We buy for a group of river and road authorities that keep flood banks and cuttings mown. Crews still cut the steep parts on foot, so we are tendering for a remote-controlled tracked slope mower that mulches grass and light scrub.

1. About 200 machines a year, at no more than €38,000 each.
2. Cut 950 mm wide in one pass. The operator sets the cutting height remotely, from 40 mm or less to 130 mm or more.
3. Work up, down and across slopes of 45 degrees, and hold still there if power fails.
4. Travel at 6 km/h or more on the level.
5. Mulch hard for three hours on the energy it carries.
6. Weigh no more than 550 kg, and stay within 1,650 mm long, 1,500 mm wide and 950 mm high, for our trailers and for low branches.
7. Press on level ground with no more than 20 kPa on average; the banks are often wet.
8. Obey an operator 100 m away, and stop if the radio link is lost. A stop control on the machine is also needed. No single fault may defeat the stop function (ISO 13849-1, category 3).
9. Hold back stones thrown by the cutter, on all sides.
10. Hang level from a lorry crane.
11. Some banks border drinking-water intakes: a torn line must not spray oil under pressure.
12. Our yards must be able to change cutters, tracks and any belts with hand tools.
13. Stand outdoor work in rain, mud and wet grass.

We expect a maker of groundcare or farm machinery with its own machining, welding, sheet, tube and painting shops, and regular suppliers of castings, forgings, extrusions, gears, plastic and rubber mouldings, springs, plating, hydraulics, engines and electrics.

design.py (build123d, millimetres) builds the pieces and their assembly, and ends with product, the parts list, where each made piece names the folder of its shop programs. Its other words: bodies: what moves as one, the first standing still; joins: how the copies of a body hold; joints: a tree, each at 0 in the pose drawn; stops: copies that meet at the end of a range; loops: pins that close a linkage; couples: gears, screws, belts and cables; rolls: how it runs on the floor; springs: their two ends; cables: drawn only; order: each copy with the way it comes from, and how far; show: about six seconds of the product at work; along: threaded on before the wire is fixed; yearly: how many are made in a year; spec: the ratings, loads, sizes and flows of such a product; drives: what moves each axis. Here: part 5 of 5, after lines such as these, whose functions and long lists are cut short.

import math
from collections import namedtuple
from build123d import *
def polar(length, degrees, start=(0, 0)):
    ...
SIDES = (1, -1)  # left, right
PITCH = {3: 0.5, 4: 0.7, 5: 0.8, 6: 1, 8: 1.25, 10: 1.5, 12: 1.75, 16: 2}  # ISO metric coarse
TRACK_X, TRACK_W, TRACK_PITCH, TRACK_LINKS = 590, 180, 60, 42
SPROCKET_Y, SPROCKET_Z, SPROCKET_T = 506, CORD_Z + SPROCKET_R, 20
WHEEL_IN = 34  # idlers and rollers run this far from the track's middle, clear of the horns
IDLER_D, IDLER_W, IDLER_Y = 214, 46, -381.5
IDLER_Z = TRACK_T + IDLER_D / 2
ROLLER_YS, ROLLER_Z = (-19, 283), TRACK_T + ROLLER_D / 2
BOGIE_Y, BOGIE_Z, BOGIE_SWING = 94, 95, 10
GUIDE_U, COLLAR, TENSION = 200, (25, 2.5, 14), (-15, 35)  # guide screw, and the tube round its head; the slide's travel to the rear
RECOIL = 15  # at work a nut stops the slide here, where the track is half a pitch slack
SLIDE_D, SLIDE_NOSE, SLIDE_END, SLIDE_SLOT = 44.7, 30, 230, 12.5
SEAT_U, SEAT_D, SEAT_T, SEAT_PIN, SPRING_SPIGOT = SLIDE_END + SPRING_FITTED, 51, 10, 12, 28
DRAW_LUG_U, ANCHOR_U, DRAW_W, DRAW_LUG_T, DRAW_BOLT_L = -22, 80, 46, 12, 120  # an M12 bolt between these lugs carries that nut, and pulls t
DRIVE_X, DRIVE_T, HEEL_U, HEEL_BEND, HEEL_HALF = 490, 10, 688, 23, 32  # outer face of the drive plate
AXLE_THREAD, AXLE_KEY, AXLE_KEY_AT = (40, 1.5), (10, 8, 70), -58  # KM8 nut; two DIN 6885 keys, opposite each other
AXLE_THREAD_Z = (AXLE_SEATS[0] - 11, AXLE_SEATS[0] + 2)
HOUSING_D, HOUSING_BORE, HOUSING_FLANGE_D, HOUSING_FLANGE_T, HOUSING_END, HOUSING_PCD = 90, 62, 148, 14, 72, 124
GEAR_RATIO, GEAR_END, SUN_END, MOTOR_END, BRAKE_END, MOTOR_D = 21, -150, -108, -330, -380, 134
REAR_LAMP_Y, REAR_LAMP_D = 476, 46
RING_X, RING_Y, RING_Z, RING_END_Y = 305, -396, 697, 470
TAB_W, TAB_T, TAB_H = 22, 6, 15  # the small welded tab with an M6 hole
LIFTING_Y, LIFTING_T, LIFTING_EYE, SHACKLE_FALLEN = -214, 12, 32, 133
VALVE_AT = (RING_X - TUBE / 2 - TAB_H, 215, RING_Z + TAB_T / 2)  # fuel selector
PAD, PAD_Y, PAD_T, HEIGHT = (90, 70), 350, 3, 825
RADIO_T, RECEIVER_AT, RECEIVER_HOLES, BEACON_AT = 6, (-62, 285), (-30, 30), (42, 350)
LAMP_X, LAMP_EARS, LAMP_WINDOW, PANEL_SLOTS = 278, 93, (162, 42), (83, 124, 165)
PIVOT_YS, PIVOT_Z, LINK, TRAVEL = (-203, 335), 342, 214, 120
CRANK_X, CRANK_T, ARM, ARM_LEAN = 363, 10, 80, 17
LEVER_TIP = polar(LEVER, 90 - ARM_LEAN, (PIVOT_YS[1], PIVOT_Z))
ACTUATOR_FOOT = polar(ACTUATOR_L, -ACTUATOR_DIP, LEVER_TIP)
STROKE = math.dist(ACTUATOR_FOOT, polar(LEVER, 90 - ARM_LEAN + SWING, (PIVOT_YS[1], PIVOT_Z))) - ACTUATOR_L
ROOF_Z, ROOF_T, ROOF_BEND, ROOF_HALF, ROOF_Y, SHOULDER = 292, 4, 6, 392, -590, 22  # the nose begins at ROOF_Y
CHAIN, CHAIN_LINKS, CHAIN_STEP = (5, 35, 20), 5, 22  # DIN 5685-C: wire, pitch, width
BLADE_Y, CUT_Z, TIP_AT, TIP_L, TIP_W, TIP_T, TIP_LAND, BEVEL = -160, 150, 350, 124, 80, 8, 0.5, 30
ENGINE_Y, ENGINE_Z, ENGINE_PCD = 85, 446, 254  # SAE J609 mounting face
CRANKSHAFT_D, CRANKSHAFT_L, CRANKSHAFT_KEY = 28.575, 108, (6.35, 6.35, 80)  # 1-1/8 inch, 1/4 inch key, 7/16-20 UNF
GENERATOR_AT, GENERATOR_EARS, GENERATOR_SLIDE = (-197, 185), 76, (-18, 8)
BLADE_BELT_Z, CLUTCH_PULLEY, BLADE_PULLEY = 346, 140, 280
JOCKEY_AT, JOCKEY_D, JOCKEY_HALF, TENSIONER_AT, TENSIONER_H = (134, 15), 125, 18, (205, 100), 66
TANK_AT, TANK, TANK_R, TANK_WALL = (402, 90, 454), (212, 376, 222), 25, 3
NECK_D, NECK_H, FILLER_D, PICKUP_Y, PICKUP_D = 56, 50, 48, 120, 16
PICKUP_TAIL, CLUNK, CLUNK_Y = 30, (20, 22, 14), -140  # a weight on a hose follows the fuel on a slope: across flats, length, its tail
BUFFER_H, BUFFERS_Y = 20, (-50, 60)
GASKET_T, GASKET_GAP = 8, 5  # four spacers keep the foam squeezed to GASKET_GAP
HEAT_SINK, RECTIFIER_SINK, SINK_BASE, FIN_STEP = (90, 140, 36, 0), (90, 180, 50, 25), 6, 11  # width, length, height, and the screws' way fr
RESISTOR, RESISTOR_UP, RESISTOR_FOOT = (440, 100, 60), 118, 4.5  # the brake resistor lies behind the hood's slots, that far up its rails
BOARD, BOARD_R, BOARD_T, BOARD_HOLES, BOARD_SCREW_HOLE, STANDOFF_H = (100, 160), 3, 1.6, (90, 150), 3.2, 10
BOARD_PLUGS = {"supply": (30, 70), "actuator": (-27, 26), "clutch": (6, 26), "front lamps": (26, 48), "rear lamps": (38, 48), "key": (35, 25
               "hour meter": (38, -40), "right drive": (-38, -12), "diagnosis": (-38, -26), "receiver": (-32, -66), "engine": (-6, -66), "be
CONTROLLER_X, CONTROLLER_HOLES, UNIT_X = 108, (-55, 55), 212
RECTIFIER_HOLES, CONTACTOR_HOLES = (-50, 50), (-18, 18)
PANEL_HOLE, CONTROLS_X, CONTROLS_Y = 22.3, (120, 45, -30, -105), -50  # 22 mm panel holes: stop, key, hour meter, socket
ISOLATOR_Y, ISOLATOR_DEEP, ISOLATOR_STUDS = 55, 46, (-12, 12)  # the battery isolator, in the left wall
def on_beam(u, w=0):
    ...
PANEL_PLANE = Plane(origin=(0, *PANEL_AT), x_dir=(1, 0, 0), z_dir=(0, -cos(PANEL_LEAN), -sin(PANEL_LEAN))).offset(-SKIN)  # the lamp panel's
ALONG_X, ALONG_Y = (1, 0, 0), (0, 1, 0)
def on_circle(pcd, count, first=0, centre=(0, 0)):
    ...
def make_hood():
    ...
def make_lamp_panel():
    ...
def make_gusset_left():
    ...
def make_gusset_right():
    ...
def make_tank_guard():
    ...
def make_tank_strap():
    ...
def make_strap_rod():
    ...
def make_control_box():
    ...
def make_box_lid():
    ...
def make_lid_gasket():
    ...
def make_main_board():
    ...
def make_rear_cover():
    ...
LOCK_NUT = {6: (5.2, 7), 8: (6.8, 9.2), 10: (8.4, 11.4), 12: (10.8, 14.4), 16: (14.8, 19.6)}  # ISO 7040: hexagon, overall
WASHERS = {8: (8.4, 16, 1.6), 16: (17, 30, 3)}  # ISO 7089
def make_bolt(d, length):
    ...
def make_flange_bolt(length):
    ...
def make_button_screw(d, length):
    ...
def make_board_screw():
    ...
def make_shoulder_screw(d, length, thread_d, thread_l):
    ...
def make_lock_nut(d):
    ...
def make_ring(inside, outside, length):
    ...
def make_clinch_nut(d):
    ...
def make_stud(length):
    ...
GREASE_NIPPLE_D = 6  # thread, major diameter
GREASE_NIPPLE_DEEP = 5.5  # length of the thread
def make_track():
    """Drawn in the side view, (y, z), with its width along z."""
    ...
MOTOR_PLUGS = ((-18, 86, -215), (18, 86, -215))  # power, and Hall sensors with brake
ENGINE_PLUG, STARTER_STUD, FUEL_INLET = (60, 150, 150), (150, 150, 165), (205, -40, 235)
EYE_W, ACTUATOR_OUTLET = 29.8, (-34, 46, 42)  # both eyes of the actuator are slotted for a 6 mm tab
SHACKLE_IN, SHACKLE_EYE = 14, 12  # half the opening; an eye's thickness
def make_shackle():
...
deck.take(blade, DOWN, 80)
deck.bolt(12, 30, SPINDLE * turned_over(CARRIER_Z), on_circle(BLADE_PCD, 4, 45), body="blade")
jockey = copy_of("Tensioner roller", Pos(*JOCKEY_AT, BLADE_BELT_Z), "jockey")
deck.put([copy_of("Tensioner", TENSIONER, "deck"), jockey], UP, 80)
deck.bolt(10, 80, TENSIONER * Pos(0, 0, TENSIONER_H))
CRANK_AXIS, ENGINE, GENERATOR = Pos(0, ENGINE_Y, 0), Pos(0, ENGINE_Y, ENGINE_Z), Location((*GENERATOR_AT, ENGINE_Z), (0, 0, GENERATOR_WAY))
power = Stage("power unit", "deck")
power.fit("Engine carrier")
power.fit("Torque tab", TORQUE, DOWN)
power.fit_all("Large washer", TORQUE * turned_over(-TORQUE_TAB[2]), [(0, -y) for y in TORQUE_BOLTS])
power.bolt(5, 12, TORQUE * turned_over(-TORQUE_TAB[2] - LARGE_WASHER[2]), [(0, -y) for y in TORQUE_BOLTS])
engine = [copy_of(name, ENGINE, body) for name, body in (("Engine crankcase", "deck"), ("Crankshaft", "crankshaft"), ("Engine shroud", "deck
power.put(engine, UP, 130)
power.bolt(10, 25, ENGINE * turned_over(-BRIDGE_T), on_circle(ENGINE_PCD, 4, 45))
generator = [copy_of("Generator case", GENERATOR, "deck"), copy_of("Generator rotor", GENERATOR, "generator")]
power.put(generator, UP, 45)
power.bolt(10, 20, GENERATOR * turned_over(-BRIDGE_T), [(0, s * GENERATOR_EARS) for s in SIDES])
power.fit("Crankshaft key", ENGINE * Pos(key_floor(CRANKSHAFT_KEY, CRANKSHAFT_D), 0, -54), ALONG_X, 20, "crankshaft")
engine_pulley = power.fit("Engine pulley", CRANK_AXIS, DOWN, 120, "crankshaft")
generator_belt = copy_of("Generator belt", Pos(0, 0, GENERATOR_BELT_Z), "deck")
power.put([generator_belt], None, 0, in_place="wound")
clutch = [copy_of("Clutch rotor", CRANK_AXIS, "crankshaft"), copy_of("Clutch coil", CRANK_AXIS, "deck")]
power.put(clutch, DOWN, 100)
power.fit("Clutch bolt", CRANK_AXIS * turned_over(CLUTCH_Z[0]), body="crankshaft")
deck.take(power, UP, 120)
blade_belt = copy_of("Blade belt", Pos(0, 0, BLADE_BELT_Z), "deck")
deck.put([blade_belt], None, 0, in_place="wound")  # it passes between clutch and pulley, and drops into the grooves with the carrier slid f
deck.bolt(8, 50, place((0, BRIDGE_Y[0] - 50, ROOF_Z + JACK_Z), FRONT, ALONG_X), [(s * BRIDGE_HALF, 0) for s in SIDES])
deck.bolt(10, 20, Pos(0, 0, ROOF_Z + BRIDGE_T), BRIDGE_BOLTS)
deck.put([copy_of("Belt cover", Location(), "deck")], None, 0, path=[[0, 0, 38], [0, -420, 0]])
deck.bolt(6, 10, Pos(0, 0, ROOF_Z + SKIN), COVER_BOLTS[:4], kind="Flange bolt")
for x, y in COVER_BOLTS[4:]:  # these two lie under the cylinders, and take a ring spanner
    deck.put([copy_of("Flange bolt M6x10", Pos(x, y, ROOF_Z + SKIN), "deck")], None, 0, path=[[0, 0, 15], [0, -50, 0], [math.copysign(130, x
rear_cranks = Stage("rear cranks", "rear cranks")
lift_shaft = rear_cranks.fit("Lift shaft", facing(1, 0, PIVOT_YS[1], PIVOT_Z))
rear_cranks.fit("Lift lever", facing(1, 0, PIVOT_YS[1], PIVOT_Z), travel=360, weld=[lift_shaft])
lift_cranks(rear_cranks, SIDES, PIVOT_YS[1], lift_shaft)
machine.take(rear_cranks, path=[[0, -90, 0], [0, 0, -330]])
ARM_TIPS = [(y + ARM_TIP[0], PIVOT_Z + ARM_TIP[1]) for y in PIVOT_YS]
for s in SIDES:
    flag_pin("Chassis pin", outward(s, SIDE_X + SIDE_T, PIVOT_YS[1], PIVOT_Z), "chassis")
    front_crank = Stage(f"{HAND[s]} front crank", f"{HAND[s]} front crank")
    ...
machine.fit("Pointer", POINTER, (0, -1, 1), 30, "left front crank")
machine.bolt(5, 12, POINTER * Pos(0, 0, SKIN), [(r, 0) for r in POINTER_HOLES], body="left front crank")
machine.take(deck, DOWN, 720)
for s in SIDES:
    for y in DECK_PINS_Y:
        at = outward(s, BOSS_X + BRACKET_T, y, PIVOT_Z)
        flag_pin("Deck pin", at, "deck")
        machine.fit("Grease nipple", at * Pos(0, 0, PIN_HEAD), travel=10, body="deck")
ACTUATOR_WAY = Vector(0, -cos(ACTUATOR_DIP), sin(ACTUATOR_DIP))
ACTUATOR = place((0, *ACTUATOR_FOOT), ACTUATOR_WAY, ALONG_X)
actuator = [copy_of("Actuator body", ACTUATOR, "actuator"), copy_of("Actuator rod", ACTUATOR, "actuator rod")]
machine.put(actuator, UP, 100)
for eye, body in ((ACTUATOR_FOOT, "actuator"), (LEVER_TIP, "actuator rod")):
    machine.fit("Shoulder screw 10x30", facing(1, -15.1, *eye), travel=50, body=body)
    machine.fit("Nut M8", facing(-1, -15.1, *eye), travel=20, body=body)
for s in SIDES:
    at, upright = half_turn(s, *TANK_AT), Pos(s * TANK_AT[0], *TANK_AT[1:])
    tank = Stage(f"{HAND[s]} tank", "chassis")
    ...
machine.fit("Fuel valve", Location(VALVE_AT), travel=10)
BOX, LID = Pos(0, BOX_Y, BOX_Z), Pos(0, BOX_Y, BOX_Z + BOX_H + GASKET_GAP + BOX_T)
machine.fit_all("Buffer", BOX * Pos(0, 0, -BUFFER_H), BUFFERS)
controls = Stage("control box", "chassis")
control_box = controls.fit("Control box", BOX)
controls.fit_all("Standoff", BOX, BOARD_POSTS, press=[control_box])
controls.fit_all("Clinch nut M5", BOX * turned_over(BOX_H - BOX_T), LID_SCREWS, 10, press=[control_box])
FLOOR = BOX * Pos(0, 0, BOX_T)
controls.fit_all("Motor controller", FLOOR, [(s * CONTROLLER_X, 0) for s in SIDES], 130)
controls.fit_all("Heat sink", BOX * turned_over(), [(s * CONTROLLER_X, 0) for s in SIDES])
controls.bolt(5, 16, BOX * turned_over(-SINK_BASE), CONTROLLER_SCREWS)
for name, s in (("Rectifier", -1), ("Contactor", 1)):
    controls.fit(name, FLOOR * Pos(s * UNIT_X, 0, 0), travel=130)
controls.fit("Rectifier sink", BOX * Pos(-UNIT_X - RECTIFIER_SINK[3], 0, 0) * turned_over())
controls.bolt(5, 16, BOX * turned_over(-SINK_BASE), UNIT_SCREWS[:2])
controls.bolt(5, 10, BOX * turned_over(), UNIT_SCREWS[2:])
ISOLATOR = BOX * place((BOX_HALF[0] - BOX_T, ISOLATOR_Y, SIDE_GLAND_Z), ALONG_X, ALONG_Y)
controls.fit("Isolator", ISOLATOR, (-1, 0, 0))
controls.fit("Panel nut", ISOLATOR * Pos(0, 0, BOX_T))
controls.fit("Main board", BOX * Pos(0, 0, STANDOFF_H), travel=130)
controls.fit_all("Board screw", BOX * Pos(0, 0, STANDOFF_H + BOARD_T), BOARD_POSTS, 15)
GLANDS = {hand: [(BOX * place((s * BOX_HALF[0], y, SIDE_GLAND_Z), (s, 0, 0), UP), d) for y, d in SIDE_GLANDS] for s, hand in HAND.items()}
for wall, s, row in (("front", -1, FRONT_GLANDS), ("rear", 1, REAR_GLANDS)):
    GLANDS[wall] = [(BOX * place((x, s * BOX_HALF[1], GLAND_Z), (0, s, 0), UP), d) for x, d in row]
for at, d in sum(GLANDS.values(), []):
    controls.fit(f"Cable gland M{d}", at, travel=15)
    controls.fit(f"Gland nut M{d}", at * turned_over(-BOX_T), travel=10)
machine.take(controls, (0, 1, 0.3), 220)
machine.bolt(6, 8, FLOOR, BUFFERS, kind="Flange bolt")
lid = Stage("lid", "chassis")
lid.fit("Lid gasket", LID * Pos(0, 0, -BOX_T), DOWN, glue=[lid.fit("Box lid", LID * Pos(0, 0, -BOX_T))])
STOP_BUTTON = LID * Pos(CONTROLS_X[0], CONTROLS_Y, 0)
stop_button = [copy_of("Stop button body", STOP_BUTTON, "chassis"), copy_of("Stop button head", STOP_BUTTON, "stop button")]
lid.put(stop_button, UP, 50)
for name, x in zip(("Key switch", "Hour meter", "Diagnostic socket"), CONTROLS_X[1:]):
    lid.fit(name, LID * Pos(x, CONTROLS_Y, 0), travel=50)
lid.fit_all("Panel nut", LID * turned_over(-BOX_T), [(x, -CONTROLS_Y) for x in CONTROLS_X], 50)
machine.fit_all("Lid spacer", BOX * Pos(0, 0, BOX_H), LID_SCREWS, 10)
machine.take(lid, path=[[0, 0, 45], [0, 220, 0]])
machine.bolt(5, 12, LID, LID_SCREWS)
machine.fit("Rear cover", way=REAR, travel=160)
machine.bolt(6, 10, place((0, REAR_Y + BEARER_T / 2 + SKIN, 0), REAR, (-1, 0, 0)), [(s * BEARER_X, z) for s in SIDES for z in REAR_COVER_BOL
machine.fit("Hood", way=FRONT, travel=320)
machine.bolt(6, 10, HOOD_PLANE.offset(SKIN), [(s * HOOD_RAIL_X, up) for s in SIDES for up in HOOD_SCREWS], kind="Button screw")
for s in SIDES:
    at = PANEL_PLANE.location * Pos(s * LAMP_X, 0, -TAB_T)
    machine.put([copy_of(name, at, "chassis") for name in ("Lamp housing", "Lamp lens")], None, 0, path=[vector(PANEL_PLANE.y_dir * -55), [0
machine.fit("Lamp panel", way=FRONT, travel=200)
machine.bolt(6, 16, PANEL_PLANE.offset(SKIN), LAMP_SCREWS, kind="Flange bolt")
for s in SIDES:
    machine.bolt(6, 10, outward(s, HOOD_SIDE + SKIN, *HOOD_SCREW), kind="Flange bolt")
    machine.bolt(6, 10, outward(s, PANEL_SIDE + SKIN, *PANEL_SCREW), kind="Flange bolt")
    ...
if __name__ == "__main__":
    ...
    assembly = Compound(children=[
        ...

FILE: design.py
        *copies("Tank strap", make_tank_strap()),  # Tank strap
        *copies("Strap rod", make_strap_rod()),  # Strap rod
        *copies("Fuel clunk", make_fuel_clunk()),  # Fuel clunk
        *copies("Fuel valve", make_fuel_valve()),  # Fuel valve
        *copies("Tank guard", make_tank_guard()),  # Tank guard
        *copies("Buffer", make_buffer()),  # Buffer
        *copies("Control box", make_control_box()),  # Control box
        *copies("Standoff", make_ring(3, 4.2, STANDOFF_H)),  # Standoff
        *copies("Motor controller", make_motor_controller()),  # Motor controller
        *copies("Heat sink", make_heat_sink(HEAT_SINK, CONTROLLER_HOLES)),  # Heat sink
        *copies("Rectifier sink", make_heat_sink(RECTIFIER_SINK, RECTIFIER_HOLES)),  # Rectifier sink
        *copies("Isolator", make_isolator()),  # Isolator
        *copies("Rectifier", make_rectifier()),  # Rectifier
        *copies("Contactor", make_contactor()),  # Contactor
        *copies("Main board", make_main_board()),  # Main board
        *copies("Board screw", make_board_screw()),  # Board screw
        *copies("Box lid", make_box_lid()),  # Box lid
        *copies("Lid gasket", make_lid_gasket()),  # Lid gasket
        *copies("Stop button body", make_stop_body()),  # Stop button body
        *copies("Stop button head", make_stop_head()),  # Stop button head
        *copies("Key switch", make_key_switch()),  # Key switch
        *copies("Hour meter", make_hour_meter()),  # Hour meter
        *copies("Diagnostic socket", make_diagnostic_socket()),  # Diagnostic socket
        *copies("Panel nut", make_thin_nut(22, 27, 4)),  # Panel nut
        *copies("Lid spacer", make_ring(5.3, 10, GASKET_GAP)),  # Lid spacer
        *copies("Rear cover", make_rear_cover()),  # Rear cover
        *copies("Hood", make_hood()),  # Hood
        *copies("Lamp housing", make_lamp_housing()),  # Lamp housing
        *copies("Lamp lens", make_lamp_lens()),  # Lamp lens
        *copies("Lamp panel", make_lamp_panel()),  # Lamp panel
        *copies("Gusset left", make_gusset_left()),  # Gusset left
        *copies("Rear lamp", make_round_lamp()),  # Rear lamp
        *copies("Shackle", make_shackle()),  # Shackle
        *copies("Shackle pin", make_shackle_pin()),  # Shackle pin
        *copies("Track", make_track()),  # Track
        *copies("Gusset right", make_gusset_right()),  # Gusset right
        *copies("Bolt M5x10", make_bolt(5, 10)),  # Bolt M5x10
        *copies("Bolt M5x12", make_bolt(5, 12)),  # Bolt M5x12
        *copies("Bolt M5x16", make_bolt(5, 16)),  # Bolt M5x16
        *copies("Bolt M5x30", make_bolt(5, 30)),  # Bolt M5x30
        *copies("Bolt M8x12", make_bolt(8, 12)),  # Bolt M8x12
        *copies("Bolt M8x50", make_bolt(8, 50)),  # Bolt M8x50
        *copies("Bolt M8x120", make_bolt(8, 120)),  # Bolt M8x120
        *copies("Bolt M10x20", make_bolt(10, 20)),  # Bolt M10x20
        *copies("Bolt M10x25", make_bolt(10, 25)),  # Bolt M10x25
        *copies("Bolt M10x30", make_bolt(10, 30)),  # Bolt M10x30
        *copies("Bolt M10x35", make_bolt(10, 35)),  # Bolt M10x35
        *copies("Bolt M10x40", make_bolt(10, 40)),  # Bolt M10x40
        *copies("Bolt M10x80", make_bolt(10, 80)),  # Bolt M10x80
        *copies("Bolt M12x30", make_bolt(12, 30)),  # Bolt M12x30
        *copies("Bolt M12x35", make_bolt(12, 35)),  # Bolt M12x35
        *copies("Bolt M12x120", make_bolt(12, DRAW_BOLT_L)),  # Bolt M12x120
        *copies("Button screw M6x10", make_button_screw(6, 10)),  # Button screw M6x10
        *copies("Button screw M8x20", make_button_screw(8, 20)),  # Button screw M8x20
        *copies("Cable gland M20", make_gland(20)),  # Cable gland M20
        *copies("Cable gland M25", make_gland(25)),  # Cable gland M25
        *copies("Clinch nut M5", make_clinch_nut(5)),  # Clinch nut M5
        *copies("Clinch nut M6", make_clinch_nut(6)),  # Clinch nut M6
        *copies("Flange bolt M6x8", make_flange_bolt(8)),  # Flange bolt M6x8
        *copies("Flange bolt M6x10", make_flange_bolt(10)),  # Flange bolt M6x10
        *copies("Flange bolt M6x16", make_flange_bolt(16)),  # Flange bolt M6x16
        *copies("Gland nut M20", make_thin_nut(20, 26, 6)),  # Gland nut M20
        *copies("Gland nut M25", make_thin_nut(25, 32, 6)),  # Gland nut M25
        *copies("Nut M6", make_lock_nut(6)),  # Nut M6
        *copies("Nut M8", make_lock_nut(8)),  # Nut M8
        *copies("Nut M10", make_lock_nut(10)),  # Nut M10
        *copies("Nut M12", make_lock_nut(12)),  # Nut M12
        *copies("Nut M16", make_lock_nut(16)),  # Nut M16
        *copies("Shoulder screw 10x10", make_shoulder_screw(10, 10, 8, 13)),  # Shoulder screw 10x10
        *copies("Shoulder screw 10x30", make_shoulder_screw(10, 30, 8, 13)),  # Shoulder screw 10x30
        *copies("Shoulder screw 12x60", make_shoulder_screw(12, 60, 10, 16)),  # Shoulder screw 12x60
        *copies("Stud M6x12", make_stud(12)),  # Stud M6x12
        *copies("Stud M6x16", make_stud(16)),  # Stud M6x16
        *copies("Washer M8", make_ring(*WASHERS[8])),  # Washer M8
        *copies("Washer M16", make_ring(*WASHERS[16])),  # Washer M16
    ])


# ================================================================ the product

GREEN, DECK_GREY, BLACK, SILVER = "#0b6b22 paint", "#33363a paint", "black paint", "#b9bcbf paint"
S235, S355, C45, STAINLESS = "mild steel S235", "structural steel S355", "steel C45", "stainless steel 304"


def both_hands(*names):
    return [f"{name} {hand}" for name in names for hand in HAND.values()]


def thread(male, d, start, end, pitch=None, at=(0, 0)):
    return {"male": male, "d": d, "pitch": pitch or PITCH[d], "from": [*at, start], "to": [*at, end]}


def tapped(d, points, start, end):
    return [thread(False, d, start, end, at=vector(p)[:2]) for p in points]


MADE = (
    (S355, GREEN, *both_hands("Rail", "Front post", "Drive plate"), "Cross tube", "Bumper", "Top ring", "Arch", "Hoop", "Rear post", "Hook", "Beam", "Keel", "Stop pin", "Seat pin", "Anchor lug", "Actuator lug",
     "Drive rib", "Heel rib"),
    (S235, GREEN, *both_hands("Side plate", "Hanger"), "Antenna pad", "Radio plate", "Tab", "Lamp tab", "Rear lug", "Pivot boss", "Pivot gusset", "Leg cheek", "Leg foot", "Leg web", "Hood rail", "Clevis lug",
     "Lifting lug", "Tank rail", "Bearer", "Fin", "Bogie boss", "Guide collar", "Rear cover"),
    (S235, DECK_GREY, "Deck roof", "Deck nose", "Deck wall", "Deck cheek", "Deck filler", "Deck lip", "Deflector", "Deflector cap", "Rod hanger", "Skid", "Bracket cheek", "Bracket web", "Belt cover", "Engine carrier", "Torque tab",
     "Deck tail", "Tail bar", "Spindle doubler", "Cross rib", "Tapped pad", "Jack lug"),
    (S355, DECK_GREY, "Chain bar"),
    (S355, BLACK, "Lift shaft", "Lift lever", "Lift crank", "Crank hub", "Motor guard", "Guard cheek"),
    (S235, BLACK, "Tie rod", "Tank shelf", "Battery tray", "Battery frame", "Battery clamp"),
    ("aluminium 5052-H32", BLACK, "Control box", "Box lid"),
    ("foam", "black rubber", "Lid gasket"),
    (S235, SILVER, *both_hands("Rocker"), "Inner rocker"),
    (S235, "#c8281e paint", "Pointer"),
    (S235, "zinc steel", "End cap", "Spring seat", "Bearing spacer", "Pin flag"),
    (S355, "zinc steel", "Chain rod", "Tension slide", "Draw lug", "Chassis pin", "Deck pin"),
    (C45, "zinc steel", "Sprocket", "Bogie pin", "Tip bolt", "Spindle cap"),
    (C45, "blackened steel", "Idler axle", "Roller axle", "Roller", "Drive axle", "Axle housing", "Spindle", "Spindle housing", "Blade hub"),
    ("wear steel 450 HB", "steel", "Blade carrier", "Blade tip"),
    ("spring steel", "blackened steel", "Track spring"),
    (STAINLESS, "stainless steel", *both_hands("Gusset"), "Hood", "Lamp panel", "Clamp strip", "Tank cradle", "Tank guard"),
    (STAINLESS, BLACK, "Tank strap", "Strap rod"),
    ("aluminium 6061-T6", "aluminium", "Idler"),
    ("acetal (POM)", "black plastic", "Slide rail", "Slide liner"),
    ("rubber NR", "black rubber", "Front flap"),
    ("HDPE", "#e9e7df plastic", "Tank"),
    ("FR4", "green plastic", "Main board"),
)
pieces = {name: {"folder": name.lower().replace(" ", "_"), "material": material, "finish": finish} for material, finish, *names in MADE for name in names}
pieces["Drive axle"]["threads"] = [thread(True, AXLE_THREAD[0], *AXLE_THREAD_Z, AXLE_THREAD[1])]


def buy(name, sold_as, material=None, finish=None, grams=None, *threads, **more):
    given = {"material": material, "finish": finish, "grams": grams, "threads": list(threads)}
    pieces[name] = {"bought": sold_as, **{key: value for key, value in given.items() if value}, **more}

for name in AT:
    kind, _, size = name.rpartition(" ")
    if standard := {"Bolt": "ISO4017", "Button screw": "ISO7380", "Nut": "ISO7040", "Washer": "ISO7089", "Clinch nut": "CLINCH", "Stud": "STUD"}.get(kind):
        buy(name, f"{standard} {size}", finish="zinc steel")
for length in (8, 10, 16):
    buy(f"Flange bolt M6x{length}", f"hex flange bolt M6 x {length}, class 8.8, zinc plated, DIN 6921", "steel", "zinc steel", 5 + length / 5, thread(True, 6, 0, -length))
for d, length, end, grams in ((10, 10, 13, 21), (10, 30, 13, 33), (12, 60, 16, 76)):
    buy(f"Shoulder screw {d}x{length}", f"shoulder screw {d} x {length}, M{d - 2}, ISO 7379, 12.9", "steel", "blackened steel", grams, thread(True, d - 2, 0, -end))
buy("Large washer", "large washer M5, 5.3 x 15 x 1.2, ISO 7093, zinc plated", "steel", "zinc steel", 1.5)
buy("Wheel shim", "shim ring 20 x 28 x 2, steel, DIN 988", "steel", "steel", 5)
buy("Tie rod shim", "shim ring 10 x 16 x 1, steel, DIN 988", "steel", "steel", 1)
buy("Spindle ring", "supporting ring 35 x 45 x 2.5, steel, DIN 988", "steel", "steel", 12)
buy("Lid spacer", "round spacer M5 x 5, bore 5.3, outside 10, nylon", "PA6", "white plastic", 0.3)
buy("Board screw", "ISO7045 M3x6")
buy("Standoff", f"STANDOFF M3x{STANDOFF_H}")
buy("Axle key", "round-ended shaft key 10 x 8 x 70", C45, "steel", 42)
buy("Spindle key", "round-ended shaft key 8 x 7 x 28", C45, "steel", 11)
buy("Crankshaft key", "round-ended shaft key 1/4 inch square x 80", C45, "steel", 25)
buy("Axle nut", "self-locking shaft nut KM8, M40 x 1.5", "steel", "steel", 85, thread(False, AXLE_THREAD[0], 0, 9, AXLE_THREAD[1]))
for ring_name, small, grams in (("inner ring", 44, 120), ("outer ring", 62, 170)):
    buy(f"Wheel bearing {ring_name}", "sealed ball bearing 6204-2RS, 20 x 47 x 14, greased for life", "bearing steel 100Cr6", "ground steel", small)
    buy(f"Spindle bearing {ring_name}", "sealed ball bearing 6207-2RS, 35 x 72 x 17", "bearing steel 100Cr6", "ground steel", grams)
for name, grams in (("Taper bearing cup", 89), ("Taper bearing cone", 181)):
    buy(name, "taper roller bearing 32008, 40 x 68 x 19", "bearing steel 100Cr6", "ground steel", grams)
buy("Shaft seal", "radial shaft seal 50 x 72 x 8, NBR", "rubber NBR", "black rubber", 37)
buy("Bush", "flanged plain bush 20 x 23 x 16.5, steel-backed PTFE", "steel", "steel", 15)
buy("Bogie bush", "flanged plain bush 25 x 28 x 21.5, steel-backed PTFE", "steel", "steel", 23)
buy("Wiper", "rod wiper 45 x 55 x 7, NBR", "rubber NBR", "black rubber", 6)
buy("Grease nipple", "grease nipple M6, DIN 71412 A, straight", "zinc steel", "zinc steel", 3.1, thread(True, GREASE_NIPPLE_D, -GREASE_NIPPLE_DEEP, 0))
buy("Track", "rubber track 180 x 60 x 42 with steel cores", "rubber", "#2b2623 rubber", 25200)
GEARMOTOR = "brushless gear motor 48 V, 2.5 kW from 1800 to 3600 rpm, 13.5 N m rated at 106 A, 24 N m peak at 190 A, planetary gearbox 21:1, with Hall sensors and a 32 N m spring brake"
buy("Gear case", GEARMOTOR, "cast iron", BLACK, 5200, *tapped(10, on_circle(HOUSING_PCD, 6, 30), -DRIVE_T, -DRIVE_T - 20))
for name, material, grams in (("Gear output", "steel", 3900), ("Motor stator", "aluminium", 8200), ("Motor rotor", "steel", 4300), ("Motor brake", "steel", 2400)):
    buy(name, GEARMOTOR, material, BLACK, grams)
V_TWIN = "petrol engine, V-twin 726 cm3, 20 kW at 3600 rpm, vertical shaft, injection, 12 V starter and charging coil, its own fuses, main and start relays, silencer with spark arrester"
buy("Engine crankcase", V_TWIN, "aluminium", "#8a8c8e paint", 36500, *tapped(10, on_circle(ENGINE_PCD, 4, 45), 0, 23))
buy("Crankshaft", V_TWIN, "steel", "steel", 2500, thread(False, 11.11, -CRANKSHAFT_L, 34 - CRANKSHAFT_L, 1.27))
buy("Engine shroud", V_TWIN, "PP", "#232427 plastic", 3000)
buy("Engine silencer", V_TWIN, "steel", "#3a3634 paint", 4000)
buy("Engine pulley", "V-belt pulley SPA 110, bore 1-1/8 inch with keyway", "cast iron", "blackened steel", 1300)
buy("Blade pulley", "V-belt pulley SPA 280, two grooves, bore 30 with keyway", "cast iron", "blackened steel", 6200)
for name, grams in (("Clutch rotor", 4200), ("Clutch coil", 2300)):
    buy(name, "electromagnetic blade clutch with brake, 12 V 5 A, 170 N m, pulley SPA 140 with two grooves", "steel", "zinc steel", grams)
buy("Clutch bolt", "hexagon bolt 7/16-20 UNF x 30 with captive washer", "steel", "zinc steel", 90, thread(True, 11.11, 0, -30, 1.27))
buy("Blade belt", "banded wedge belt, two ribs SPA 12.7 x 10, aramid cord, pitch length 1180", "rubber", "black rubber", 340)
buy("Generator belt", "cogged wedge belt XPA, 12.7 x 10, pitch length 757", "rubber", "black rubber", 85)
buy("Tensioner", "rubber-sprung belt tensioner for front mounting, with a 125 mm roller", "steel", "zinc steel", 1000)
buy("Tensioner roller", pieces["Tensioner"]["bought"], "steel", "zinc steel", 800)
ALTERNATOR = "permanent-magnet generator 48 V 5 kW, with pulley SPA 90"
buy("Generator case", ALTERNATOR, "aluminium", "aluminium", 7000, *tapped(10, [(0, s * GENERATOR_EARS) for s in SIDES], 0, 16))
buy("Generator rotor", ALTERNATOR, "steel", "steel", 4500)
for name, material, finish, grams in (("Actuator body", "aluminium", "#2a2b2d paint", 1400), ("Actuator rod", STAINLESS, "chrome", 500)):
    buy(name, "electric linear actuator 12 V 9 A, 4000 N, 8 mm/s, stroke 100, self-locking, with end switches and potentiometer", material, finish, grams)
buy("Chain", f"link chain DIN5685-C 5 x 35, {CHAIN_LINKS} links, zinc-plated", "mild steel", "zinc steel", 15 * CHAIN_LINKS)
buy("Shackle", "dee shackle 12 mm with screw pin", "steel", "zinc steel", 170, thread(False, 12, -SHACKLE_IN, -SHACKLE_IN - SHACKLE_EYE))
buy("Shackle pin", pieces["Shackle"]["bought"], "steel", "zinc steel", 55, thread(True, 12, -2 * SHACKLE_IN - SHACKLE_EYE, -2 * (SHACKLE_IN + SHACKLE_EYE) - 1))
buy("Lamp housing", "LED work lamp 12 V 18 W, flush mount", "aluminium", BLACK, 260, *tapped(6, [(s * LAMP_EARS, 0) for s in SIDES], 0, -8))
buy("Lamp lens", pieces["Lamp housing"]["bought"], "PC", "white plastic", 20)
buy("Rear lamp", "LED marker lamp 12 V 3 W, M6 stud", "PC", "#c9c9c4 plastic", 60, thread(True, 6, 0, -5.5))
buy("Beacon", "LED warning flasher 12 V 3 W, M6 stud", "PC", "#d9d9d4 plastic", 35, thread(True, 6, 0, -6))
buy("Receiver", "radio remote receiver 2.4 GHz with satellite unit, CAN and two stop relays, 12 V", "ABS", "black plastic", 180, *tapped(5, [(x, 0) for x in RECEIVER_HOLES], 0, 10))
buy("Motor controller", "brushless motor controller 48 V, 110 A, 200 A peak, CAN, with brake output", "aluminium", "aluminium", 900, *tapped(5, [(0, y) for y in CONTROLLER_HOLES], 0, 10))
buy("Rectifier", "three-phase MOSFET rectifier-regulator 48 V 110 A, with a 70 A brake chopper and a battery port that charges at 4 A", "aluminium", "aluminium", 600, *tapped(5, [(0, y) for y in RECTIFIER_HOLES], 0, 10))
buy("Contactor", "DC contactor 48 V 200 A with precharge resistor and mirror contact, coil 12 V", "PA6", "black plastic", 400, *tapped(5, [(0, y) for y in CONTACTOR_HOLES], 0, 10))
buy("Heat sink", "extruded heat sink 90 x 140 x 36, 0.7 K/W", "aluminium", "black paint", 380)
buy("Rectifier sink", "extruded heat sink 90 x 180 x 50, 0.45 K/W", "aluminium", "black paint", 580)
buy("Brake resistor", "brake resistor 0.9 ohm, 2 kW, 3.5 kW for two minutes, finned aluminium case, IP65", "aluminium", "black paint", 4000)
buy("Isolator", "battery isolator switch 58 V 250 A with removable key, for a 22 mm hole", "PA6", "#d8281c plastic", 150, thread(True, 22, 0, 13, 1.5))
for name, amperes in (("Main fuse", 150), ("Board fuse", 30)):
    buy(name, f"battery terminal fuse {amperes} A 58 V, M5, with cap", "PA6", "black plastic", 35, thread(True, 5, 0, -7))
buy("Battery", "sealed high-rate AGM lead battery 12 V 14 Ah, M5 terminals with caps", "ABS", "black plastic", 4200, *tapped(5, TERMINALS, TERMINAL_Z, TERMINAL_Z - 9))
buy("Buffer", "rubber buffer 25 x 20, M6 stud and M6 hole", "rubber NR", "black rubber", 25, thread(True, 6, 0, -10), thread(False, 6, BUFFER_H, BUFFER_H - 8))
for d, (_, _, length, _) in GLAND.items():
    buy(f"Cable gland M{d}", f"cable gland M{d} x 1.5, polyamide, IP68, with an insert for its cables", "PA6", "black plastic", d - 7, thread(True, d, 0, -length, 1.5))
    buy(f"Gland nut M{d}", f"gland lock nut M{d} x 1.5, polyamide", "PA6", "black plastic", d / 10, thread(False, d, 0, 6, 1.5))
buy("Panel nut", "panel nut M22 x 1.5", "PA6", "black plastic", 2, thread(False, 22, 0, 4, 1.5))
PANEL_THREAD, STOP = thread(True, 22, 0, -13, 1.5), "emergency stop button 22 mm, 32 mm head, twist release, 2 NC"
buy("Stop button body", STOP, "zinc", "chrome", 60, PANEL_THREAD)
buy("Stop button head", STOP, "PA6", "#d8281c plastic", 12)
buy("Key switch", "ignition key switch 22 mm, off, run, start, 12 V", "zinc", "chrome", 70, PANEL_THREAD)
buy("Hour meter", "hour meter 12 V for a 22 mm hole", "ABS", "black plastic", 35, PANEL_THREAD)
buy("Diagnostic socket", "circular socket 22 mm, 6 poles, with cap", "PA6", "black plastic", 25, PANEL_THREAD)
buy("Filler neck", "spin-weld filler neck, 56 mm buttress thread", "HDPE", pieces["Tank"]["finish"], 40, thread(True, NECK_D, NECK_H, NECK_H - 20, 4))
buy("Tank cap", "vented fuel cap with roll-over valve, 56 mm buttress thread, NBR seal", "HDPE", "black plastic", 45, thread(False, NECK_D, 0, -20, 4))
buy("Pickup", "fuel pickup elbow 8 mm with NBR grommet and a tail for the suction hose", "rubber NBR", "black plastic", 30)
buy("Fuel clunk", "weighted fuel strainer with an 8 mm tail", "brass", "brass", 60)
buy("Fuel valve", "fuel selector valve, left, right, off, with filter, 8 mm tails and M6 stud", "zinc", "zinc steel", 160, thread(True, 6, 0, -6))


def hinge(moves, on, at, axis=ALONG_X, name=None, **more):
    return {"name": name or moves, "type": "hinge", "on": on, "moves": moves, "at": vector(at), "axis": vector(axis), **more}


def slide(moves, on, at, axis, travel, name=None, **more):
    return {**hinge(moves, on, at, axis, name, **more), "type": "slide", "range": list(travel)}


def pinned(first, second, at):
    return {"between": [first, second], "at": vector(at), "axis": ALONG_X}


joints = [
    hinge("actuator", "chassis", (0, *ACTUATOR_FOOT)),
    slide("actuator rod", "actuator", (0, *LEVER_TIP), ACTUATOR_WAY, (0, STROKE), "cutting height"),
    hinge("rear cranks", "chassis", (0, PIVOT_YS[1], PIVOT_Z)),
    hinge("deck", "rear cranks", (0, DECK_PINS_Y[1], PIVOT_Z)),
    hinge("blade", "deck", (0, BLADE_Y, ROOF_Z), DOWN),
    hinge("crankshaft", "deck", (0, ENGINE_Y, ENGINE_Z), DOWN),
    hinge("generator", "deck", (*GENERATOR_AT, ENGINE_Z), DOWN),
    hinge("jockey", "deck", (*JOCKEY_AT, BLADE_BELT_Z), DOWN),
    slide("stop button", "chassis", STOP_BUTTON.position, DOWN, (0, 5), holds_by=stop_button),
]
loops = [pinned("actuator rod", "rear cranks", (0, *LEVER_TIP))]
couples = [
    {"follows": "crankshaft", "drive": "blade", "between": [clutch[0], blade_pulley], "belt": blade_belt},  # the engine drives, and runs on when the clutch lets the blade go
    {"follows": "generator", "drive": "crankshaft", "between": [generator[1], engine_pulley], "belt": generator_belt},
    {"follows": "jockey", "drive": "blade", "between": [jockey, blade_pulley], "belt": blade_belt, "crossed": True},
]
drives = [
    {"joint": "cutting height", "by": actuator, "rated": 4000, "peak": 5000, "speed": 8, "brake": True},
    {"joint": "blade", "by": engine[:2], "rated": 85, "peak": 103, "speed": 10800, "brake": True},  # after the belt's 2 to 1; the brake is the clutch's
]
stops, springs = [], []
NUT_RANGE = [int(360 * run / PITCH[12]) for run in (-RECOIL, STOP_NUT_U - LOCK_NUT[12][1] - DRAW_LUG_U - DRAW_LUG_T)]  # from lug to lug; the stop nut is run forward before a track is changed
for s, hand in HAND.items():
    x, track, sprocket, (_, stator, _, output, rotor) = s * TRACK_X, PLACES[hand, "track"], PLACES[hand, "sprocket"], PLACES[hand, "gearmotor"]
    joints += [
        hinge(f"{hand} sprocket", "chassis", (x, SPROCKET_Y, SPROCKET_Z)),
        hinge(f"{hand} rotor", "chassis", (s * (DRIVE_X + GEAR_END), SPROCKET_Y, SPROCKET_Z)),
        slide(f"{hand} tensioner", "chassis", (x, *on_beam(GUIDE_U)), BEAM_WAY, TENSION, after={f"{hand} stop nut": NUT_RANGE[1]}),
        {**hinge(f"{hand} stop nut", f"{hand} tensioner", (x, *on_beam(STOP_NUT_U, DRAW_W)), -BEAM_WAY), "type": "screw", "pitch": PITCH[12], "range": NUT_RANGE},
        *[hinge(f"{hand} {which} idler", f"{hand} tensioner", (x + way * (WHEEL_IN + IDLER_W / 2), IDLER_Y, IDLER_Z)) for way, which in ((s, "outer"), (-s, "inner"))],
        hinge(f"{hand} bogie", "chassis", (x, BOGIE_Y, BOGIE_Z), range=[-BOGIE_SWING, BOGIE_SWING], holds_by="load"),
        *[hinge(f"{hand} {which} roller", f"{hand} bogie", (x, y, ROLLER_Z)) for y, which in zip(ROLLER_YS, ("front", "rear"))],
        hinge(f"{hand} front crank", "chassis", (s * CRANK_X, PIVOT_YS[0], PIVOT_Z)),
        hinge(f"{hand} tie rod", "rear cranks", (s * (CRANK_X + CRANK_T), *ARM_TIPS[1])),
        hinge(f"{hand} tip", "blade", (s * TIP_AT, BLADE_Y, CUT_Z + TIP_T / 2), UP, holds_by="load"),
        hinge(f"{hand} shackle", "chassis", (s * RING_X, LIFTING_Y, RING_Z + LIFTING_EYE), ALONG_Y, slack=True),
    ]
    loops += [pinned(f"{hand} tie rod", f"{hand} front crank", (s * (CRANK_X + CRANK_T), *ARM_TIPS[0])), pinned(f"{hand} front crank", "deck", (s * CRANK_X, DECK_PINS_Y[0], PIVOT_Z))]
    couples.append({"follows": f"{hand} rotor", "drive": f"{hand} sprocket", "ratio": GEAR_RATIO, "between": [rotor, output], "unit": True})
    wheels = (("outer", "idler"), ("inner", "idler"), ("front", "roller"), ("rear", "roller"))
    couples += [{"follows": f"{hand} {which} {wheel}", "drive": f"{hand} sprocket", "between": [PLACES[hand, which], sprocket], "belt": track} for which, wheel in wheels]
    drives.append({"joint": f"{hand} sprocket", "by": [stator, rotor], "rated": 260, "peak": 450, "speed": 1020, "brake": True})
    stops += [{"joint": f"{hand} tensioner", "at": end, "between": [PLACES[hand, "slide"], PLACES[hand, "guide"]]} for end in TENSION]
    stops += [{"joint": f"{hand} bogie", "at": way * BOGIE_SWING, "between": [PLACES[hand, "rocker"], PLACES[hand, "stop"]]} for way in SIDES]
    springs.append({"copy": PLACES[hand, "spring"], "from": [f"{hand} tensioner", [x, *on_beam(SLIDE_END)]], "to": ["chassis", [x, *on_beam(SEAT_U)]]})


def cable(d, *points, finish="black rubber"):
    """A cable through (point, direction, body); without a direction it follows its neighbours, and the body is the chassis unless named."""
    stops = [(p,) if not isinstance(p[0], (tuple, Vector)) else p for p in points]
    at = [Vector(stop[0]) for stop in stops]
    through = []
    for k, stop in enumerate(stops):
        way = Vector(stop[1]) if stop[1:] and stop[1] else (at[k] - at[k - 1]).normalized() + (at[k + 1] - at[k]).normalized()
        through.append([stop[2] if stop[2:] else "chassis", [round(c, 1) for c in at[k]], vector(way.normalized())])
    return {"d": d, "finish": finish, "through": through}


def on(frame, point):
    return (frame * Location(point)).position


def plug(name):
    return on(BOX, (*BOARD_PLUGS[name], STANDOFF_H + BOARD_T)), UP


def gland(wall, k, beside=0, above=0):
    """The way out through a gland in that wall of the box; several cables lie side by side in one."""
    at, _ = GLANDS[wall][k]
    return [(on(at, (above, -beside, z)), own_z(at)) for z in (-11, 32)]


def lug(x, y, height, way, d=9):
    """A ring terminal on a stud in the box."""
    return on(FLOOR, (x, y, height + d / 2)), way


def post(battery, pole, way, d=9):
    return on(BATTERY_AT[battery], (*TERMINALS[pole], TERMINAL_Z + d / 2)), way


LEFT, RIGHT, RED, MINUS, PLUS, BATTERY_PORT, CHOPPER = ALONG_X, (-1, 0, 0), "#b02018 rubber", 0, 1, 5, 6
PHASES = list(enumerate(on_circle(9.4, 3, -30), 2))  # a core's stud, and its place in the bundle of three
controller = lambda s, k, way, d=9: lug(s * (CONTROLLER_X + CONTROLLER_STUDS[k]), CONTROLLER_STUD_Y, CONTROLLER_H, way, d)
fuse = lambda name, way, d: (on(FUSES[name], (0, 0, FUSE_H + d / 2)), way)
contactor = lambda end, way: lug(UNIT_X, CONTACTOR_HOLES[end], CONTACTOR_H, way)
rectifier = lambda k, way, d=9: lug(RECTIFIER_STUDS[k][0] - UNIT_X, RECTIFIER_STUDS[k][1], RECTIFIER_H, way, d)
isolator = lambda k, way: (on(ISOLATOR, (ISOLATOR_STUDS[k], 0, -ISOLATOR_DEEP)), way)
valve = lambda k, way: (Vector(VALVE_AT) + Vector(*polar(VALVE_TAIL, VALVE_WAYS[k]), VALVE_TAIL_Z), way)
pickup = lambda s: ((s * TANK_AT[0], TANK_AT[1] + PICKUP_Y + 30, TANK_AT[2] + TANK[2] + 13), REAR)
lamp = lambda x, way: (PANEL_PLANE.from_local_coords((x, 0, -TAB_T - 40)), PANEL_PLANE.z_dir * way)
rear_lamp = lambda s, angle, way: (rear_lamp_at[s].position + Vector(*polar(REAR_LAMP_D / 2, angle), 6), Vector(polar(-way, angle)))

# 48 V rail, 110 A, 240 A peak, in cores of 25 mm2: the generator feeds it through the rectifier; behind the contactor lie the two motor controllers.
#   Four batteries in series give the peaks, through 150 A on their post, the isolator and the rectifier's battery port, which charges them at 4 A.
#   Downhill, the rectifier's chopper holds the rail under 57 V with the brake resistor (63 A, two cores of 10 mm2).
#   Each track motor, 106 A, 190 A peak: three cores of 16 mm2 from its controller by the rear side gland; Hall sensors, thermistor and brake by the front one. The controller releases the brake.
# 12 V rail, 20 A: the fifth battery, charged by the engine's coil; it feeds the starter and, from that stud, the engine's own fuses and relays, and the main board through 30 A on its post and 25 A on the board.
#   The board switches the actuator (two relays, 9 A, with its potentiometer), the clutch (5 A), the lamps (4 A, with a fuse of their own), the contactor's coil (1 A) and the engine's start relay, by key or by radio.
#   Receiver, engine control, motor controllers and the diagnostic socket share its CAN bus. The key switch feeds the logic, the engine control and the hour meter.
#   The stop has two channels, each through one contact of the button and one stop relay of the receiver, which drops when the radio is lost. One breaks the feed of contactor, relays,
#   controllers and engine control, the other the return of the contactor's and relays' coils; so all drives stop and the spring brakes close. The board reads both, and the contactor's mirror contact.
cables = [
    *[cable(9, post(k, PLUS, LEFT), post(k + 1, MINUS, LEFT)) for k in range(3)],
    cable(9, isolator(1, RIGHT), (140, 522, 643), (88, 508, 630), *gland("rear", 3), ((60, 630, 580), DOWN), (120, 600, 440), (186, 520, 400), fuse("Main fuse", FRONT, 9), finish=RED),
    cable(9, controller(-1, MINUS, REAR), *gland("rear", 0), ((-60, 625, 580), DOWN), (-120, 600, 430), (-186, 520, 385), post(0, MINUS, FRONT)),
    cable(9, contactor(0, RIGHT), (130, 430, 618), controller(1, PLUS, REAR), finish=RED),
    cable(9, controller(1, PLUS, FRONT), ((0, 440, 622), RIGHT), controller(-1, PLUS, REAR), finish=RED),
    cable(9, controller(1, MINUS, RIGHT), controller(-1, MINUS, RIGHT)),
    cable(9, rectifier(PLUS, LEFT), ((-100, 500, 660), LEFT), ((100, 500, 660), LEFT), contactor(1, LEFT), finish=RED),
    cable(9, rectifier(MINUS, LEFT), (-130, 512, 630), controller(-1, MINUS, (1, -1, -0.3))),
    cable(9, isolator(0, RIGHT), ((100, 507, 672), RIGHT), ((-100, 484, 672), RIGHT), rectifier(BATTERY_PORT, RIGHT), finish=RED),
    *[cable(7, rectifier(k, (1, -1, 0), 7), ((u - 164, 420, 626), FRONT), *gland("front", 4, u), (-180, 305 - u, 595), (-300, 305 - u, 560), (u - 400, 285, 445), ((u - 409, 190, 410), FRONT), ((u - 409, -230, 410), FRONT), (u - 385, -380 - u, 450),
            (-310, -420 - 2 * u, 485), (-268, -450 - 2 * u, 535 - 2 * u), (on(BRAKE_RESISTOR, (-RESISTOR[0] / 2, 3 * u, 24)), LEFT)) for k, u in ((PLUS, 4), (CHOPPER, -4))],

    *[cable(8, rectifier(k, FRONT, 8), *gland("front", 0, -u, v), (-208 + u, 290, 655 + v), ((-198 + u, 230, 700 + v), FRONT, "deck"), (on(GENERATOR, (0, 0, 160)) + Vector(u, -v, 0), DOWN, "deck")) for k, (u, v) in PHASES],
    cable(9, post(4, MINUS, LEFT), (115, 560, 395), (120, 400, 430), (120, 310, 450), (on(ENGINE, (STARTER_STUD[0] - 20, STARTER_STUD[1] + 30, 80)), FRONT, "deck")),
    cable(9, (on(FUSES["Board fuse"], (0, -6, 4.5)), LEFT), (135, 600, 400), (140, 400, 440), (145, 315, 490), ((150, 300, 600), None, "deck"), (on(ENGINE, STARTER_STUD) + Vector(0, 0, 4.5), FRONT, "deck"), finish=RED),
    cable(4.5, plug("supply"), *gland("rear", 2, 3), ((45, 615, 585), DOWN), (75, 585, 440), post(4, MINUS, DOWN, 0)),
    cable(4.5, plug("supply"), *gland("rear", 2, -3), ((45, 630, 575), DOWN), (62, 665, 450), fuse("Board fuse", DOWN, 0), finish=RED),
    cable(7, plug("actuator"), *gland("rear", 1, 2.4), ((-30, 622, 585), DOWN), (-72, 620, 525), (on(ACTUATOR, ACTUATOR_OUTLET), LEFT, "actuator")),
    cable(10, plug("engine"), *gland("front", 2), (-5, 312, 645), ((65, 295, 665), LEFT), (85, 277, 615), (on(ENGINE, ENGINE_PLUG), FRONT, "deck")),
    cable(6, plug("clutch"), *gland("front", 3, 2.4), ((75, 318, 590), DOWN), (95, 305, 480), ((60, 265, 402), None, "deck"), ((0, ENGINE_Y + 96, 396), FRONT, "deck")),
    cable(4, plug("beacon"), *gland("front", 3, -3.4), ((80, 318, 660), UP), (88, 345, 735), (on(BEACON, (19, 0, 12)), RIGHT)),
    cable(6, plug("receiver"), *gland("front", 1, -3.2), ((-45, 315, 660), UP), (15, 290, 740), (24, 281, 772), (on(RECEIVER, (56, -6, 14)), RIGHT)),
    cable(6, plug("front lamps"), *gland("front", 1, 3.2), (-110, 315, 600), (-300, 320, 540), (-415, 300, 425), ((-425, 200, 405), FRONT), ((-425, -230, 405), FRONT), (-415, -450, 445), (-340, -495, 435), lamp(-LAMP_X - 30, 1)),
    cable(6, lamp(30 - LAMP_X, -1), ((-190, -510, 430), LEFT), ((190, -510, 430), LEFT), lamp(LAMP_X - 30, 1)),
    cable(4, plug("rear lamps"), *gland("rear", 1, -3.6), ((-40, 640, 560), DOWN), (-150, 640, 440), (-250, 585, 420), (-335, 515, 415), rear_lamp(-1, 0, 1)),
    cable(4, rear_lamp(-1, -90, -1), ((-390, 414, 402), LEFT), ((390, 414, 402), LEFT), rear_lamp(1, -90, 1)),
    cable(4, plug("contactor"), ((120, 445, 632), LEFT), lug(UNIT_X - 12, 0, CONTACTOR_H - 8, DOWN, 0)),
    *[cable(4, plug(name), (on(LID, (x, CONTROLS_Y, -deep)), UP)) for name, x, deep in zip(("stop", "key", "hour meter", "diagnosis"), CONTROLS_X, (40, 38, 30, 24))],
    # Fuel hoses from both tanks to the selector, and on to the engine; the clip at each end isn't drawn
    cable(10, pickup(1), (375, 288, 705), ((RING_X + 5, 292, 728), RIGHT), valve(0, FRONT)),
    cable(10, pickup(-1), (-372, 288, 705), ((-RING_X, 282, 728), LEFT), ((110, 268, 735), LEFT), (180, 228, 728), valve(1, LEFT)),
    cable(10, valve(2, FRONT), (272, 110, 738), (262, 55, 705), (on(ENGINE, FUEL_INLET), RIGHT, "deck")),
]
for s, hand in HAND.items():
    out, socket = (s, 0, 0), lambda x, way: lug(s * (CONTROLLER_X + x), CONTROLLER_SOCKET_Y, CONTROLLER_H, way, 0)
    hall, power = sorted((on(outward(s, DRIVE_X, SPROCKET_Y, SPROCKET_Z), p) for p in MOTOR_PLUGS), key=lambda p: p.Y)
    in_tank, low = lambda y, z, s=s: (s * TANK_AT[0], TANK_AT[1] + y, TANK_AT[2] + z), TANK_WALL + CLUNK[0] / 2
    cables += [
        *[cable(8, controller(s, k, (s, -1, 0.5), 8), *gland(hand, 1, -s * u, v), ((s * (312 + v), 458 + u, 600), DOWN), (s * (290 + v), 460 + u, 400), (power + Vector(s * v, u, 0), DOWN)) for k, (u, v) in PHASES],
        cable(7, socket(8, UP), (s * 135, 490, 666), (s * 185, 426, 655), *gland(hand, 0), ((s * 302, 419, 610), DOWN), (s * 285, 428, 400), (hall, DOWN)),
        cable(5, plug(f"{hand} drive"), ((s * 70, 510, 645), out), socket(-8, DOWN)),
        cable(10, (in_tank(PICKUP_Y, TANK[2] - PICKUP_TAIL), DOWN), in_tank(95, 68), (in_tank(0, low), FRONT), (in_tank(CLUNK_Y + sum(CLUNK[1:]), low), FRONT)),  # the limp suction hose
    ]

product = {
    "name": "Radio-controlled tracked slope mulcher, 950 mm",
    "yearly": 200,
    "pieces": pieces,
    "bodies": BODIES,
    "joins": JOINS,
    "joints": joints,
    "stops": stops,
    "loops": loops,
    "couples": couples,
    "springs": springs,
    "drives": drives,
    "rolls": {"along": FRONT, "wheels": [[f"{hand} sprocket", PLACES[hand, "sprocket"]] for hand in HAND.values()]},
    "cables": cables,
    "order": machine.steps,
    "show": [
        {"move": {"blade": 720}, "seconds": 1},
        {"move": {"cutting height": STROKE, "blade": 1800}, "seconds": 1.5, "steady": True},
        {"move": {"roll": 600, "blade": 3600}, "seconds": 2.5, "steady": True},
        {"move": {"cutting height": 0, "blade": 4320}, "seconds": 1.5},
    ],
    "spec": {"size": [2 * TRACK_X + TRACK_W, 1470, HEIGHT], "grams": 455000, "volts": 48},
}
